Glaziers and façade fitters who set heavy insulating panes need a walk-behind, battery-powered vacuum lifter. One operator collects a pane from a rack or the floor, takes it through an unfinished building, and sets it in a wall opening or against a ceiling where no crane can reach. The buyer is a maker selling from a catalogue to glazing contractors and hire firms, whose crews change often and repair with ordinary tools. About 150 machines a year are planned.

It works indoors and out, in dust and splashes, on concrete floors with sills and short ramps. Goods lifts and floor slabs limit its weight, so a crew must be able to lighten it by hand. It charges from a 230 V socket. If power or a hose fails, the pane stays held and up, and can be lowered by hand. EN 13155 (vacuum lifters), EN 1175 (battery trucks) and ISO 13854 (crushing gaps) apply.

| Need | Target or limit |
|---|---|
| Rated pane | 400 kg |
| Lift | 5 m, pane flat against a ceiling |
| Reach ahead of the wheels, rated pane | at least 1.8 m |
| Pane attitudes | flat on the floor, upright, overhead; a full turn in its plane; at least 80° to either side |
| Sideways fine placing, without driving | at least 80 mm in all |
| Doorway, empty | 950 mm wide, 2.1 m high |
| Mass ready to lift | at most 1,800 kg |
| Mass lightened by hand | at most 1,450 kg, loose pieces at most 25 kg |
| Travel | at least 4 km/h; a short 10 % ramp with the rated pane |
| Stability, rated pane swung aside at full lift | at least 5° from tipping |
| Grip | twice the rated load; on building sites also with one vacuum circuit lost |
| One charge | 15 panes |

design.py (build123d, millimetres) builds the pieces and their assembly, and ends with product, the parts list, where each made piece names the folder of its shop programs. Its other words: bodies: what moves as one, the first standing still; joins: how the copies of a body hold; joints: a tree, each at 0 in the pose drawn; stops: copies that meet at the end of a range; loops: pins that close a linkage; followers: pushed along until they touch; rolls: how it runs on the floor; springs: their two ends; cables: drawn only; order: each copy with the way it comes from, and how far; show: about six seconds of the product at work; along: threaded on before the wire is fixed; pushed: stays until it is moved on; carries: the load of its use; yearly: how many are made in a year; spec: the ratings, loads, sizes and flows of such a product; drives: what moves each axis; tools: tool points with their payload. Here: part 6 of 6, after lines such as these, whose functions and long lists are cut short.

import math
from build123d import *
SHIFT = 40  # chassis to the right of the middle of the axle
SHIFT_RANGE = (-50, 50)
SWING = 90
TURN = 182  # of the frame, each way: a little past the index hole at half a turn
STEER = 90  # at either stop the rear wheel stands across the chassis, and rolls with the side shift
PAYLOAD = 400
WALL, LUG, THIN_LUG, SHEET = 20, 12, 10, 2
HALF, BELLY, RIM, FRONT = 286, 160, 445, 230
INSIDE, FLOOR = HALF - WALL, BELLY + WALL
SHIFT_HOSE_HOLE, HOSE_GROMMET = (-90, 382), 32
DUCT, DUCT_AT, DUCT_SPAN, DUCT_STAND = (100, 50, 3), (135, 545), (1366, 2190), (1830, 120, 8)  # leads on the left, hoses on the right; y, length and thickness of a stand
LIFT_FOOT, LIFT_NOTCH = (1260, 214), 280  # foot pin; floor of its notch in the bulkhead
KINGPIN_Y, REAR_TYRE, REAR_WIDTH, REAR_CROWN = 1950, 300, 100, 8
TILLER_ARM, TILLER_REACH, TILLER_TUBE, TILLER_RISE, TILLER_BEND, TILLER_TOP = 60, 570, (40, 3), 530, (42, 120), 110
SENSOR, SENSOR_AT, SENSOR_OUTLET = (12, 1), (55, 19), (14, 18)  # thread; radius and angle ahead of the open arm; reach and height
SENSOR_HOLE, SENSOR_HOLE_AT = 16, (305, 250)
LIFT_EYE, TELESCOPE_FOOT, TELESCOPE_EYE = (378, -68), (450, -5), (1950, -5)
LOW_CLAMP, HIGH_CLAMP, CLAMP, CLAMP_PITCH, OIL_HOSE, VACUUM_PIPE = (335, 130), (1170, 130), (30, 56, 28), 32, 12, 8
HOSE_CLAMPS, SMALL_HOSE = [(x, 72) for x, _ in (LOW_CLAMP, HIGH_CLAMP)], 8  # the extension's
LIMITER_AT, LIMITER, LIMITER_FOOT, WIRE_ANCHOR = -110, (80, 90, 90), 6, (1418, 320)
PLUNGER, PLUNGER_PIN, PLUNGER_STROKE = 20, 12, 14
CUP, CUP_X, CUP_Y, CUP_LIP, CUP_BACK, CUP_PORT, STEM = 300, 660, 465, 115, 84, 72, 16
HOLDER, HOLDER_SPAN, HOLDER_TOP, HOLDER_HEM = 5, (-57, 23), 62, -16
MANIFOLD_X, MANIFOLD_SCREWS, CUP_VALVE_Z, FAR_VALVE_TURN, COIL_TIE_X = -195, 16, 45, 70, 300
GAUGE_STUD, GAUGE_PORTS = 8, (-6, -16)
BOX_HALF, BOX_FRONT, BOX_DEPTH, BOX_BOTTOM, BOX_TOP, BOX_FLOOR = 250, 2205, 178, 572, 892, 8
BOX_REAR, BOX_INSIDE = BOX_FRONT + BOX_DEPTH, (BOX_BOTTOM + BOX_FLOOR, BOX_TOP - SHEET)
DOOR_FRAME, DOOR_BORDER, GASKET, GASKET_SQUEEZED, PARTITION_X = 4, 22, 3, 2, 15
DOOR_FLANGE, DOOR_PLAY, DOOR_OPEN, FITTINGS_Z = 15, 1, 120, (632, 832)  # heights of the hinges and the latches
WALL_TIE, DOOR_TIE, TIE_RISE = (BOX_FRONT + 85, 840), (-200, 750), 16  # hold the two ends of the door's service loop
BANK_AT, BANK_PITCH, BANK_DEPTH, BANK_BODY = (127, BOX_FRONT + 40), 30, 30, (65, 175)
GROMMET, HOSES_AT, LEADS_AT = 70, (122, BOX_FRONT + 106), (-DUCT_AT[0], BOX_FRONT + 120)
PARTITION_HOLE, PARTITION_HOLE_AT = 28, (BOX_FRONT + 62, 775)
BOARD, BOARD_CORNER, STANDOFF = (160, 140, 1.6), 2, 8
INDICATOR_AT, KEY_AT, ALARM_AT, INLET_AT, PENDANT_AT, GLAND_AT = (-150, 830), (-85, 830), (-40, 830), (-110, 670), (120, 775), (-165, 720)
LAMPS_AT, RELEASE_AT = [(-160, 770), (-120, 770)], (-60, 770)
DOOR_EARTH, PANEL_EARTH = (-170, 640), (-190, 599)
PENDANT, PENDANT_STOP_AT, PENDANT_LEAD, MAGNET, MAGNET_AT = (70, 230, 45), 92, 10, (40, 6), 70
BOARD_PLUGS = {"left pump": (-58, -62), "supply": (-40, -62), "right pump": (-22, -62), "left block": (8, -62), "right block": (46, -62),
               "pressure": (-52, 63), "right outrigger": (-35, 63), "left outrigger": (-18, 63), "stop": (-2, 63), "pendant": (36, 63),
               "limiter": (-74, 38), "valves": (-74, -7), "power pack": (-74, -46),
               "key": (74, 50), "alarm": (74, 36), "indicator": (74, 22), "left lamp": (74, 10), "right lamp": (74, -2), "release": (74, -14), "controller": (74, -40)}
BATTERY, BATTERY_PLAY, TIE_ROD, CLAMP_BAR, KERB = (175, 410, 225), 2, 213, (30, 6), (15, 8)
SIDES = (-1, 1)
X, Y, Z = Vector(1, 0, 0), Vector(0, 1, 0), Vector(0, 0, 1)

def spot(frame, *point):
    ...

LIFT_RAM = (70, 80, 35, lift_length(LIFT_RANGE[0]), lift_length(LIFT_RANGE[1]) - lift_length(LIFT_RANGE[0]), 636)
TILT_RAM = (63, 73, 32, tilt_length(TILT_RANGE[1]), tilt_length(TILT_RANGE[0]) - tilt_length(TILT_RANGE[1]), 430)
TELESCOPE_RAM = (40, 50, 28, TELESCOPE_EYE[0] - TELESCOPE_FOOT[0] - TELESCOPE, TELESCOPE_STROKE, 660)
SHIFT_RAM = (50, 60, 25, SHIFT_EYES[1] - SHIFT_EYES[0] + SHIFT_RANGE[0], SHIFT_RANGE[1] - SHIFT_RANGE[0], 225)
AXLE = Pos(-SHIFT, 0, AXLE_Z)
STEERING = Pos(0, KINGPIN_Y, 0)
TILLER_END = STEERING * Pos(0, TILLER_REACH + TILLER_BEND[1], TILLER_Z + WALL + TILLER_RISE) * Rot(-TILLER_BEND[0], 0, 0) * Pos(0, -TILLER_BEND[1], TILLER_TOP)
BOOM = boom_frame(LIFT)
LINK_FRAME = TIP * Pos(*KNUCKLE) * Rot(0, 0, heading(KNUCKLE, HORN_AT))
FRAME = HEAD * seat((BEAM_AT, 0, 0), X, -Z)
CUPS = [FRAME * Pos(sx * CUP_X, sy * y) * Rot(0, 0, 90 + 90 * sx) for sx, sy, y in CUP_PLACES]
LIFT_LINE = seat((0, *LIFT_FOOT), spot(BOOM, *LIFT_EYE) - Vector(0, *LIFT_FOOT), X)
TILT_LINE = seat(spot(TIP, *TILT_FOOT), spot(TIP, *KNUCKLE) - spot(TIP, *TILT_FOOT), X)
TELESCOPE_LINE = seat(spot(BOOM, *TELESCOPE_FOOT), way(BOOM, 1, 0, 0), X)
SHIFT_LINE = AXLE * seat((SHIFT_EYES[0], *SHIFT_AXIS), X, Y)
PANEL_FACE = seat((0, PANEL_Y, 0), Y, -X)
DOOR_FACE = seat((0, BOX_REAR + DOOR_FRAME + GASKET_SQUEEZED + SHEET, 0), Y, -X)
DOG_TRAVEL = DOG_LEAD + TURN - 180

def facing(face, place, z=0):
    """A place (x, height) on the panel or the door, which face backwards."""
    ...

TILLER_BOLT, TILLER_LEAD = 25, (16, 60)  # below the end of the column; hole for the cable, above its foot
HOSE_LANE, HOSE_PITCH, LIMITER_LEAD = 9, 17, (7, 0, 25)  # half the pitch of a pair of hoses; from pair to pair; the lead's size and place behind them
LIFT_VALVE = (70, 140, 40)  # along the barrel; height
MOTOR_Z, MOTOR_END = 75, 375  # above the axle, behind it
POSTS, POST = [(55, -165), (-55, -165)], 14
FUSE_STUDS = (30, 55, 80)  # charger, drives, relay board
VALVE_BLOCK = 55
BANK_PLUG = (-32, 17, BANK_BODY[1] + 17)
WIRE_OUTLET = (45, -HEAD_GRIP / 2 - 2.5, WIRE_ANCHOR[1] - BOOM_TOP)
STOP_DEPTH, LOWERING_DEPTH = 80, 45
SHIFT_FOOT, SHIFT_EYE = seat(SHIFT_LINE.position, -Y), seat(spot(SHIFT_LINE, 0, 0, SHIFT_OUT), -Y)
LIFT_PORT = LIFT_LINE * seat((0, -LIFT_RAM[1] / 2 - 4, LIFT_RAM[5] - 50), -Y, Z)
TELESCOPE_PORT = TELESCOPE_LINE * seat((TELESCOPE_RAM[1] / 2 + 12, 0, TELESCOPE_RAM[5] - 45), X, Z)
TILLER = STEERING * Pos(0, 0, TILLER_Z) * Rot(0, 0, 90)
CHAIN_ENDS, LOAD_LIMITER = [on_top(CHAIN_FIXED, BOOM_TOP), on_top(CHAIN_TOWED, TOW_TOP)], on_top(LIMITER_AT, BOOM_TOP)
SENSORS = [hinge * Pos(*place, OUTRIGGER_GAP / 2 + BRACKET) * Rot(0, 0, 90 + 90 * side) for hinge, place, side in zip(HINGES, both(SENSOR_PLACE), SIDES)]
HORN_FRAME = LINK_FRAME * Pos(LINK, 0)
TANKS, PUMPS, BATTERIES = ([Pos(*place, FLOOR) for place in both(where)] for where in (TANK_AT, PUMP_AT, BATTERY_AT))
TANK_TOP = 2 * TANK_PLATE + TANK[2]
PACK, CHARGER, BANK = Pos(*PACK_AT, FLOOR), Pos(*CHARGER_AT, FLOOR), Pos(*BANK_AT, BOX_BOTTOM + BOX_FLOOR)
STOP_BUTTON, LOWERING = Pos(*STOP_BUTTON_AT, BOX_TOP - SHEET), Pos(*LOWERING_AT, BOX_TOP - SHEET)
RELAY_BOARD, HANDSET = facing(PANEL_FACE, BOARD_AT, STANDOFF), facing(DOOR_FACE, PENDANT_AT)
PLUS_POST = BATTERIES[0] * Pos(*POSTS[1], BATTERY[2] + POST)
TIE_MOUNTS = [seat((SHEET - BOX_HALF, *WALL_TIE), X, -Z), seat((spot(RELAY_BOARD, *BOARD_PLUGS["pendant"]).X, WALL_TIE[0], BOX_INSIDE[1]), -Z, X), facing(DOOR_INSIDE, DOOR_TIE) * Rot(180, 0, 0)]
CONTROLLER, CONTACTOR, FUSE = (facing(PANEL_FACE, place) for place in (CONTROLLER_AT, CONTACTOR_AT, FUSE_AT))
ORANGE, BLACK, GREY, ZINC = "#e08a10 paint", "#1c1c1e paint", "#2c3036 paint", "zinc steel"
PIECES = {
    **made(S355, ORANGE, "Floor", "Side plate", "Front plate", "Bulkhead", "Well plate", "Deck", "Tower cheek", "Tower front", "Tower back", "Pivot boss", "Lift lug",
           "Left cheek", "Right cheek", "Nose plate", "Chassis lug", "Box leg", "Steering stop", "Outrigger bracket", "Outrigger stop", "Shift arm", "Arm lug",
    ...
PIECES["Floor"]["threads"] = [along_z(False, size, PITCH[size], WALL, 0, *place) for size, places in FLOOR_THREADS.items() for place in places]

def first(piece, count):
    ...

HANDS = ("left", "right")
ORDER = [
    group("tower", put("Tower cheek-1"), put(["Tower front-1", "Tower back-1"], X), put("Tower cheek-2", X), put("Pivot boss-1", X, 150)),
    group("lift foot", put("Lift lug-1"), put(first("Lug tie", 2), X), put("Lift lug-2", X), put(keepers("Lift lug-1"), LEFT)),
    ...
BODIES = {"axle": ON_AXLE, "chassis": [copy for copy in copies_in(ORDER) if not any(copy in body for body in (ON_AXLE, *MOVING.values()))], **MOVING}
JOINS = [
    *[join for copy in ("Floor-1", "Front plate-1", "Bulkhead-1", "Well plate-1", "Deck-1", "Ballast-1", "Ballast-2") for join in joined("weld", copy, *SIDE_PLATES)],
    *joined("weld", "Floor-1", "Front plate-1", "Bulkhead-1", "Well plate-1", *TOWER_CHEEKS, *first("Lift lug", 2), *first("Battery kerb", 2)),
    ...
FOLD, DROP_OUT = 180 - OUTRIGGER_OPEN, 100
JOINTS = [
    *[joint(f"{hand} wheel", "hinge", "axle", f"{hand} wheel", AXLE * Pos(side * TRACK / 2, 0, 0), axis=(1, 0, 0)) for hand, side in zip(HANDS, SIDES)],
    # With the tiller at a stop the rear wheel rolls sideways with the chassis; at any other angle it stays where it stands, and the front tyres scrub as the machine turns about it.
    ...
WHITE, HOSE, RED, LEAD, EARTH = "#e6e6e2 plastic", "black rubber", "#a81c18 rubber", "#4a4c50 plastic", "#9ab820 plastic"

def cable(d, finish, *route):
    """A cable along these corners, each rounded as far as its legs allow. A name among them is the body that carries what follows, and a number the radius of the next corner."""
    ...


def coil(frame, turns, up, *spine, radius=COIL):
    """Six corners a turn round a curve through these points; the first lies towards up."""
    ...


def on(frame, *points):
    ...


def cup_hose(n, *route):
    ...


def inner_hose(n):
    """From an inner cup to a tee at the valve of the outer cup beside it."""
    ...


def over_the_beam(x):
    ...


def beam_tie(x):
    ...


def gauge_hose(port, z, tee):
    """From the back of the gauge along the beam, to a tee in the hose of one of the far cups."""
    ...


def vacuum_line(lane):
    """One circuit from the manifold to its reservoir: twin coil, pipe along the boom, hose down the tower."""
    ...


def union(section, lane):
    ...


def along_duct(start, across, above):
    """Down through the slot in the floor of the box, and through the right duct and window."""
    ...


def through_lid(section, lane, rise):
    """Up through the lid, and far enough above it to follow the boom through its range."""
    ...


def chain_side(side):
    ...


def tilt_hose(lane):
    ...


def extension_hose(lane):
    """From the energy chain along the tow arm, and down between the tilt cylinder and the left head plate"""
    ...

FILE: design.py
def telescope_hose(lane):
    port = TELESCOPE_RAM[1] / 2 + 28
    return cable(OIL_HOSE, HOSE, *through_lid("telescope", lane, 180), *on(BOOM, (-20, 30 + 7 * lane, -104), (250, 24 + 7 * lane, -100)),
                 *on(TELESCOPE_LINE, (port + 45, 30 + 7 * lane, 50), (port + 45, 0, 160 + 15 * lane), (port, 0, 160 + 15 * lane)))


def lift_hose(lane):
    front, (*route, (x, _, z)) = -LIFT_RAM[1] / 2 - 28, along_duct(union("lift", lane), -30, -11 * lane)
    return cable(OIL_HOSE, HOSE, *route, (x, LIFT_FOOT[0] - 20 - 8 * lane, z),
                 "lift barrel", *on(LIFT_LINE, (17 * lane, front - 20, 270), (17 * lane, front, 200), (17 * lane, front, LIFT_VALVE[1])))


def lowering_port(side):
    return spot(LOWERING, 12 * side, 25, -LOWERING_DEPTH / 2 - 5)


def pilot_hose():
    port, behind = lowering_port(-1), BOX_REAR - 35
    return cable(6, HOSE, port, *along_duct(Vector(port.X, behind, port.Z), -15, 0), "lift barrel", *on(LIFT_LINE, (60, -55, 270), (29, -50, 200), (29, -50, LIFT_VALVE[1])))


def lowering_feed():
    port, tank, behind = lowering_port(1), spot(BANK, 2.5 * BANK_PITCH, BANK_DEPTH, BANK_BODY[0] + 10), BOX_REAR - 35
    return cable(SMALL_HOSE, HOSE, port, (port.X, behind, port.Z), (tank.X, behind, tank.Z), tank)


def shift_hose(lane):
    hole, port = SHIFT_HOSE_HOLE[0] + 6 * lane, (25, SHIFT_RAM[1] / 2 + 5, SHIFT_RAM[5] - 52 + 10 * lane)
    *route, (x, _, z) = along_duct(union("shift", lane), 30, -11 * lane)
    return cable(10, HOSE, *route, (x, 760, z), (hole, 470, 420), (hole, 330, SHIFT_HOSE_HOLE[1]), (hole, FRONT - 50, SHIFT_HOSE_HOLE[1]), (hole + 60, 90, 358),
                 "shift barrel", *on(SHIFT_LINE, (port[0] + 55, *port[1:]), port))


def pump_hose(lane):
    *route, (x, _, z) = along_duct(union("inlet", lane), 0, -11 * lane)
    return cable(OIL_HOSE, HOSE, *route, (x, 960, z), *on(PACK, (0, 40 * lane, 300), (0, 40 * lane, 180)))


def plug(name, out):
    """From a plug of the relay board straight out."""
    return on(RELAY_BOARD, (*BOARD_PLUGS[name], BOARD[2] + 8), (*BOARD_PLUGS[name], out))


def through_partition(back):
    y, z = PARTITION_HOLE_AT
    return [(PARTITION_X + side * 20, y + back, z) for side in SIDES]


def limiter_lead():
    size, across, back = LIMITER_LEAD
    x, y = HOSES_AT[0] + across, HOSES_AT[1] + back
    return cable(size, LEAD, *plug("limiter", 49), *through_partition(5), (PARTITION_X + 35, y, 800), (x, y, BOX_TOP - 45), (x, y, BOX_TOP + 385),
                 "boom", *on(LOAD_LIMITER, (0, LIMITER[1] / 2 + 45, 40), (0, LIMITER[1] / 2, 40)))


def floor_lane(across, back, above=30):
    """Down through the grommet in the floor of the box, and through the left duct and window."""
    (x, y), lane, z = LEADS_AT, 1.5 * across - DUCT_AT[0], DUCT_AT[1] - back
    return [(x + across, y + back, BOX_BOTTOM + above), (x + across, y + back, z - 10), (lane, DUCT_SPAN[1] + 25, z), (lane, 1150, z)]


def top_plug(name):
    """From a plug at the top of the relay board, down in front of the stop switch."""
    start, out = plug(name, 40)
    return [start, out, out - 90 * Z]


def sensor_lead(hand, side):
    reach, height = SENSOR_OUTLET
    y, z = SENSOR_HOLE_AT
    return cable(4, LEAD, *top_plug(f"{hand} outrigger"), *floor_lane(18.5 + 2.5 * side, 10), (side * 20 - 120, 760, 525), (side * 140, 480, 510), (side * (INSIDE - 22), y, 470), (side * (INSIDE - 22), y, z),
                 (side * (HALF + 20), y, z), spot(SENSORS[side > 0], reach, 0, height))


def battery_post(battery, post, *approach):
    x, y, z = spot(BATTERIES[battery], *POSTS[post], BATTERY[2] + POST)
    return [(x + dx, y + dy, z + dz) for dx, dy, dz in (*approach, (0, 0, 0))]


def fused_post(stud, *approach):
    return on(PLUS_POST * Pos(0, FUSE_STUDS[stud], 24), *approach, (0, 0, 0))


def charger_lead(side):
    return on(CHARGER, (30 * side, 88, 35), (30 * side, 112, 35), (30 * side, 112, 300))


def arm_tie(x):
    half, under, over = TILLER_ARM / 2 + 4.5, -4.5, WALL + 4.5
    return cable(2.5, HOSE, "fork", *on(TILLER, (x, 0, under), (x, half, under), (x, half, over), (x, 0, over + 5), (x, -half, over), (x, -half, under), (x, -1, under)))


def door_device(place, behind=56):
    return on(facing(DOOR_FACE, place), (0, 0, -behind), (0, 0, -38))


def door_lead(name, place, u, v):
    """Through the tie on the wall, down into a loop beside the hinges that lets the door open, and up through the tie on the door."""
    wall, door = spot(TIE_MOUNTS[0], v, 0, TIE_RISE + u), spot(TIE_MOUNTS[2], u, 0, TIE_RISE + v)
    down, low, device = wall + (35 - v) * Y, door.Z - 70 + v, door_device(place)
    return cable(4, LEAD, *plug(name, 26), wall - 14 * Y, down, (down.X, down.Y, low), "door", (door.X, door.Y, low), door + 30 * Z, (door.X, device[0].Y, door.Z + 55), *device)


def pendant_lead():
    """Loops beside the hinges to its gland; the coil outside, 4.5 m long, lets the operator stand at the pane."""
    tie, gland, start = spot(TIE_MOUNTS[1], 0, 0, TIE_RISE + 6), facing(DOOR_FACE, GLAND_AT), plug("pendant", 0)[0]
    inside = spot(gland, 0, 0, -60)
    return cable(PENDANT_LEAD, LEAD, start, start + 12 * Y, (tie.X, inside.Y, tie.Z + 12), inside - 70 * Z - 75 * X, inside - 70 * Z, "door", inside, spot(gland, 0, 0, 75),
                 *coil(DOOR_FACE, 24, Y, (150, 590, 40), (-115, 590, 40), radius=3 * PENDANT_LEAD), spot(HANDSET, 0, -PENDANT[1] / 2, 24))


def to_motor(x, y, z):
    return [(x - 110, 640, 490), "axle", *on(AXLE, (x, y + 10, z + 100), (x, y, z))]


# Supply: two 12 V batteries in series, 24 V, fused on the plus post: 300 A for the drives' 35 mm2 lead (11 across), 30 A for the charger's (18 A), 20 A for the relay board's.
#   The charger takes 230 V from the fused inlet on the door; the inlet's earth goes to a stud on the door and on to the box and chassis.
#   While the charger has mains, its interlock contact inhibits the traction controller, so that the machine cannot drive off on its cord (EN 1175).
# Drive rail, 24 V 250 A: fuse, stop switch, main contactor; then the traction controller (250 A; the axle motor takes 235 A at its peak, by 25 mm2, its brake and differential lock 1 A each)
#   or the power pack (120 A) by its start contactor, whose signal inhibits the controller. The tiller head's throttle, horn and belly switch go to the controller.
# Vacuum rails, 24 V, one 5 A fuse for each circuit, whatever the key, the stops and the main fuse do: the pump switch in each block starts its pump (2.5 A) at -70 kPa.
#   Its cup switch closes at -60 kPa and lights a green lamp. A circuit's guard relay is held by its own cup switch, or by the other block while that does not grip.
#   So both are in only with both blocks idle or both circuits safe; otherwise the alarm sounds and nothing raises or reaches out, while lowering, retracting and both tilts stay free.
# Alarm rail, 24 V 1 A: the alarm alone, which sounds from its own cell if this rail fails.
# Control rail, 24 V 7.5 A, through the key, the stop switch's second contact and the pendant's stop: controller, indicator, limiter, sensors and pendant.
#   The pendant works the ten solenoids and the creep valve (1.25 A each), the start contactor and the latching vacuum valves. Its enabling bar holds the relay
#   that gives all solenoids their return and passes the start signal. Every move creeps at an eighth of its speed unless the fast button is held.
#   The limiter works out load and reach from the lift cylinder's pressure and the boom's angle and length, and opens three outputs:
#     load, at 110 % of the rated 400 kg, or above 20 degrees of lift with an outrigger folded: the alarm sounds, and nothing raises or reaches out;
#     moment, at 75 % of what tips the machine forward: lowering and tilting stop too, until the boom is drawn in;
#     travel, above 20 degrees of lift or with the boom out: the traction controller creeps at 0.15 m/s.
#   Release takes two hands and two wires: the pendant's button gives the coils their plus, and sounds the alarm; the button on the door gives them their return.
#   Either stop drops the main contactor and the brake, and so cuts every drive; the valves stay as they are, so the cups hold.
# Oil: power pack, valve bank, cylinders, and back; every cylinder has its own section, and holds its load by a valve on its own barrel.
#   The hoses of tilt and extension cross both slides in the energy chain. The lowering valve draws from the bank's tank port and opens the lift's counterbalance valve through the pilot hose.
# Vacuum: diagonal pairs of cups share a circuit, and each circuit has a needle in the gauge. The blocks vent through a throttle, too slowly to trip the hose-break valves.
CABLES = [
    cup_hose(1, *coil(FRAME, 13.2, Z, (-469, -465, 21), (-405, -290, -35), (-335, -85, -20)), *on(FRAME, (-280, -33, -8), (MANIFOLD_X - 22, -33, -8))),
    cup_hose(2, *coil(FRAME, 7.3, -X, (-515, 345, 21), (-455, 200, -12), (-345, 75, -5)), *over_the_beam(MANIFOLD_X - 14)),
    cup_hose(3, *coil(FRAME, 19.4, -Z, (469, -465, 69), (435, -280, -15), (360, -110, -5), (260, -59, 0), (100, -55, 0), (-65, -55, 0)), *on(FRAME, (-125, -38, 18), (-150, -33, -8), (MANIFOLD_X + 22, -33, -8))),
    cup_hose(4, *coil(FRAME, 16.3, Z, (517, 335, 21), (480, 200, -20), (390, 90, -5), (290, 57, 0), (160, 55, 0), (20, 55, 0)), *over_the_beam(MANIFOLD_X + 14)),
    *[inner_hose(n) for n in range(5, 9)],
    gauge_hose(GAUGE_PORTS[0], 6, MANIFOLD_X - 14),
    gauge_hose(GAUGE_PORTS[1], 14, MANIFOLD_X + 14),
    *[beam_tie(x) for x in (MANIFOLD_X - 56, MANIFOLD_X + 56, COIL_TIE_X)],
    *[line for lane in SIDES for line in vacuum_line(lane)],
    *[chain_side(side) for side in SIDES],
    *[hose(lane) for hose in (tilt_hose, extension_hose, telescope_hose, lift_hose, shift_hose, pump_hose) for lane in SIDES],
    cable(OIL_HOSE, HOSE, "lift barrel", spot(LIFT_LINE, 0, -LIFT_RAM[1] / 2 - 13, LIFT_VALVE[1]), spot(LIFT_PORT, -62, 0, 9)),
    cable(OIL_HOSE, HOSE, "boom", *on(TELESCOPE_LINE, *[(TELESCOPE_RAM[1] / 2 + 8, 0, z) for z in (190, 280)]), *on(TELESCOPE_PORT, (-110, 0, 9), (-62, 0, 9))),
    *[cable(10, ZINC, "tilt barrel", *on(TILT_LINE, (9 * side, TILT_RAM[1] / 2 + 8, 180), (9 * side, TILT_RAM[1] / 2 + 8, TILT_RAM[5] - 62))) for side in SIDES],  # steel pipes: the rod side holds the pane
    pilot_hose(),
    lowering_feed(),
    cable(11, RED, *reversed(battery_post(0, 0, (60, 0, 30))), *battery_post(1, 1, (-60, 0, 30))),
    cable(11, RED, *on(FUSE, (0, -30, 31), (15, -110, 75)), *floor_lane(12, -11, 53), *fused_post(1, (0, 50, 40))),
    cable(11, HOSE, spot(CONTROLLER, -15, -25, 48), *floor_lane(0, -11, 53), (-100, 990, 520), (140, 990, 500), *battery_post(1, 0, (0, 60, 45))),
    cable(11, RED, *on(FUSE, (0, 30, 31), (0, 30, 75)), *on(STOP_BUTTON, (30, 0, -45))),
    cable(11, RED, *on(STOP_BUTTON, (15, 10, -STOP_DEPTH), (15, 10, -STOP_DEPTH - 100)), spot(CONTACTOR, 0, 16, 56)),
    cable(11, RED, *on(CONTACTOR, (0, -16, 55), (40, -18, 62)), spot(CONTROLLER, -45, -25, 48)),
    cable(11, RED, spot(CONTACTOR, 0, -16, 58), *floor_lane(12, 0, 65), *on(PACK, (-105, 100, 300), (-105, 10, 260), (-105, 10, 215))),
    cable(11, HOSE, *reversed(battery_post(1, 0, (0, -60, 60))), (-20, 880, 480), *on(PACK, (-70, 20, 280), (-70, 20, 170))),
    cable(10, HOSE, spot(CONTROLLER, 15, -25, 48), *floor_lane(0, 0, 53), *to_motor(-14, 290, MOTOR_Z + 63)),
    cable(10, HOSE, spot(CONTROLLER, 45, -25, 48), *floor_lane(-12, 0, 53), *to_motor(14, 290, MOTOR_Z + 63)),
    cable(6, LEAD, *on(CONTROLLER, (-45, 25, 42), (-45, 25, 84)), *floor_lane(-12, -11), *to_motor(0, 352, MOTOR_Z + 52)),
    cable(4, LEAD, *on(CONTROLLER, (-62, 20, 25), (-76, 20, 25)), spot(CONTACTOR, 24, 25, 25)),
    cable(7, LEAD, *on(CONTROLLER, (-25, 25, 42), (-25, 25, 116)), *floor_lane(14, 20)[:1], (LEADS_AT[0] + 14, LEADS_AT[1] + 20, 545),
          *on(STEERING, (-55, 330, 545), (-55, 200, 555), (-70, -70, 610), (0, -50, 625)), "fork",  # crosses over the kingpin, where steering only twists it
          *on(TILLER, (30, 0, 140), (65, 0, WALL + 4), (TILLER_REACH - 90, 0, WALL + 4), (TILLER_REACH - 55, 0, WALL + TILLER_LEAD[1]), (TILLER_REACH + 10, 0, WALL + TILLER_LEAD[1]), (TILLER_REACH, 0, WALL + 200)),
          *on(TILLER_END, (0, 0, -TILLER_TOP - TILLER_BEND[1] * math.tan(math.radians(TILLER_BEND[0] / 2))), (0, 10, -90), (0, 10, 0))),
    cable(7, LEAD, "door", *reversed(door_device(INLET_AT, 66)), "chassis", (INLET_AT[0], LEADS_AT[1], 785), *floor_lane(-22, 0, 213),
          (-60, 700, 490), *on(CHARGER, (-50, 130, 130), (-50, 130, 35), (-50, 88, 35))),
    cable(4, LEAD, *on(CONTROLLER, (-5, 25, 42), (-5, 25, 112)), *floor_lane(2, 17), (-90, 760, 475), *on(CHARGER, (-64, 108, 290), (-64, 108, 35), (-64, 88, 35))),
    cable(5, RED, *charger_lead(-1), *fused_post(0, (20, -90, 45))),
    cable(5, HOSE, *charger_lead(1), *battery_post(1, 0, (-30, -90, 55))),
    cable(3, EARTH, "door", *on(facing(DOOR_FACE, INLET_AT), (5, -5, -38), (5, -5, -58)), *on(facing(DOOR_FACE, DOOR_EARTH), (0, 0, -58), (0, 0, -11))),
    cable(3, EARTH, "door", *on(facing(DOOR_FACE, DOOR_EARTH), (0, -2, -11), (8, -2, -40)), "chassis", (-210, BOX_REAR - 35, 725), (-210, BOX_FRONT + 90, 725),
          *on(facing(PANEL_FACE, PANEL_EARTH), (10, 0, 70), (0, 0, 30), (0, 0, 4))),
    *[arm_tie(x) for x in (120, TILLER_REACH - 120)],
    cable(5, RED, *plug("supply", 70), *floor_lane(22, -9), *fused_post(2, (30, 60, 50))),
    cable(5, HOSE, *plug("supply", 78), *floor_lane(23, 0), (-100, 1010, 535), (150, 1020, 490), *battery_post(1, 0, (15, 60, 45))),
    *[cable(6, LEAD, *plug(f"{hand} pump", 84 + 5 * side), *floor_lane(3.5 * side - 12.5, 10), *on(pump, (45, 80, 290), (45, 0, 200), (45, 0, 73))) for hand, side, pump in zip(HANDS, SIDES, PUMPS)],
    *[cable(6, LEAD, *plug(f"{hand} block", 100 + 5 * side), *floor_lane(3.5 * side + 1.5, 10), (-140, 760, 515), *on(tank, (0, 60, TANK_TOP + 105), (0, 0, TANK_TOP + 95), (0, 0, TANK_TOP + VALVE_BLOCK)))
      for hand, side, tank in zip(HANDS, SIDES, TANKS)],
    cable(5, LEAD, *plug("power pack", 94), *floor_lane(-21, -11), *on(PACK, (-135, 100, 300), (-135, 10, 260), (-135, 10, 215))),
    cable(4, LEAD, *top_plug("pressure"), *floor_lane(11, 10), (-40, 1050, 480), "lift barrel", *on(LIFT_LINE, *[(0, -LIFT_RAM[1] / 2 - LIFT_VALVE[2] - out, LIFT_VALVE[0] + 20) for out in (80, 35)])),
    *[sensor_lead(hand, side) for hand, side in zip(HANDS, SIDES)],
    cable(9, LEAD, *plug("valves", 42), *through_partition(-4), spot(BANK, *BANK_PLUG)),
    limiter_lead(),
    cable(1, "stainless steel", "boom", spot(LOAD_LIMITER, *WIRE_OUTLET), "inner", spot(BOOM, WIRE_ANCHOR[0] - 4, WIRE_ANCHOR[1], -WIRE_OUTLET[1])),
    pendant_lead(),
    cable(4, LEAD, *plug("controller", 56), *on(CONTROLLER, (40, 25, 75), (40, 25, 42))),
    cable(4, LEAD, plug("stop", 0)[0], spot(STOP_BUTTON, -20, -25, -31)),
    *[door_lead(name, place, 4.2 * (k % 3 - 1), 4.2 * (k // 3) - 2.1)
      for k, (name, place) in enumerate((("key", KEY_AT), ("alarm", ALARM_AT), ("indicator", INDICATOR_AT), *zip(("left lamp", "right lamp"), LAMPS_AT), ("release", RELEASE_AT)))],
]

product = {
    "name": "Vacuum glazing robot",
    "yearly": 150,
    "pieces": PIECES,
    "bodies": BODIES,
    "joins": JOINS,
    "joints": JOINTS,

    "loops": [
        {"between": ["shift rod", "chassis"], "at": SHIFT_EYE.position, "axis": Y},
        {"between": ["lift rod", "boom"], "at": spot(BOOM, *LIFT_EYE), "axis": X},
        {"between": ["link", "bracket"], "at": HORN_FRAME.position, "axis": X},
        {"between": ["tilt rod", "rocker"], "at": LINK_FRAME.position, "axis": X},
    ],
    "followers": [{"joint": "stop dog", "between": ["Stop dog-1", "Rotation stop-1"], "pushed": True}],
    "stops": [
        {"joint": "steering", "at": STEER, "between": ["Tiller arm-1", "Steering stop-1"]},
        {"joint": "steering", "at": -STEER, "between": ["Tiller arm-1", "Steering stop-2"]},
        *[{"joint": f"{hand} outrigger", "at": at, "between": [f"Outrigger arm-{n}", f"Outrigger stop-{2 * n - 1 + k}"]} for n, hand in enumerate(HANDS, 1) for k, at in enumerate((0, FOLD))],
        {"joint": "door", "at": DOOR_OPEN, "between": ["Door leaf-1", "Box leaf-1"]},
        *[{"joint": "swing", "at": side * SWING, "between": ["Swing stop-1", "Rear clevis-1"]} for side in SIDES],
        *[{"joint": name, "at": side * end, "between": [f"Dog screw-{n}", "Lower disc-1"]} for name, end in (("rotation", TURN), ("stop dog", DOG_TRAVEL)) for n, side in enumerate(SIDES, 1)],
    ],
    "drives": [  # cylinders on their shortest lever, at working pressure and at their relief; brake: the valve that holds the load
        *[{"joint": f"{hand} wheel", "by": ["Transaxle-1", f"Half shaft-{n}"], "rated": 110, "peak": 330, "speed": 360, "brake": True} for n, hand in enumerate(HANDS, 1)],
        {"joint": "side shift", "by": ["Shift barrel-1", "Shift rod-1"], "rated": 7800, "peak": 8800, "speed": 15, "brake": True},  # 4 and 4.5 MPa; it pulls with three quarters of this
        # The rated pane at full reach and 15 degrees below level asks 21900 of the lift
        {"joint": "lift", "by": ["Lift barrel-1", "Lift rod-1"], "rated": 22200, "peak": 24300, "speed": 3, "brake": True},  # 21 and 23 MPa
        # Telescope and extension drag 8500 and 9900 with the rated pane at full reach, at friction 0.2
        {"joint": "telescope", "by": ["Telescope barrel-1", "Telescope rod-1"], "rated": 15000, "peak": 17500, "speed": 50, "brake": True},  # 12 and 14 MPa; it pulls 14700 at 23 MPa
        {"joint": "extension", "by": ["Extension rod-1", "Extension barrel-1"], "rated": 16000, "peak": 17600, "speed": 30, "brake": True},  # 21 and 23 MPa, pulling; 14 MPa pushes as much
        {"joint": "tilt", "by": ["Tilt barrel-1", "Tilt rod-1"], "rated": 2350, "peak": 2600, "speed": 8, "brake": True},  # 18 and 20 MPa, pulling
    ],
    # At -60 kPa the four cups of either circuit alone hold the rated pane upright twice over, as EN 13155 asks on building sites
    "tools": [{"on": "Crossbeam-1", "at": spot(FRAME, 0, 0, CUP_LIP), "payload_kg": PAYLOAD}],
    "springs": [{"copy": f"Cup spring-{n}", "from": ["frame", spot(cup, 0, 0, HOLDER_TOP)], "to": [f"cup {n}", spot(cup, 0, 0, CUP_BACK)]} for n, cup in enumerate(CUPS, 1)],
    "rolls": {"along": [0, -1, 0], "wheels": [["left wheel", "Front tyre-1"], ["right wheel", "Front tyre-2"], ["rear wheel", "Rear tyre-1"],
                                              ["left caster wheel", "Caster wheel-1"], ["right caster wheel", "Caster wheel-2"]]},
    "cables": CABLES,
    "order": ORDER,
    "show": [
        {"move": {"lift": -35, "telescope": -350, "tilt": -15}, "seconds": 1.1},
        {"move": {"roll": 400}, "seconds": 0.7},
        {"move": {"lift": -5, "tilt": -45, "swing lock": PLUNGER_STROKE, "rotation lock": PLUNGER_STROKE}, "seconds": 0.9},
        {"move": {"swing": 60, "rotation": 90}, "seconds": 0.9},
        {"move": {"swing": 0, "lift": 25, "tilt": -75, "telescope": 150, "extension": 600, "steering": STEER}, "seconds": 1.2},
        {"move": {"side shift": SHIFT_RANGE[0] - SHIFT, "rear wheel": math.degrees((SHIFT_RANGE[0] - SHIFT) / (REAR_TYRE / 2)), "swing lock": 0, "rotation lock": 0}, "seconds": 0.6},
        {"move": {"side shift": 0, "rear wheel": 0, "telescope": 0, "extension": 0}, "seconds": 0.6},
        {"move": {"steering": 0, "lift": 0, "tilt": 0}, "seconds": 0.6},
        {"move": {"roll": 0}, "seconds": 0.4},
    ],
    "carries": [{"on": first("Cup disc", 8), "newtons": PAYLOAD * 9.81}],
    "spec": {"grams": 1_612_000, "volts": 24},
}
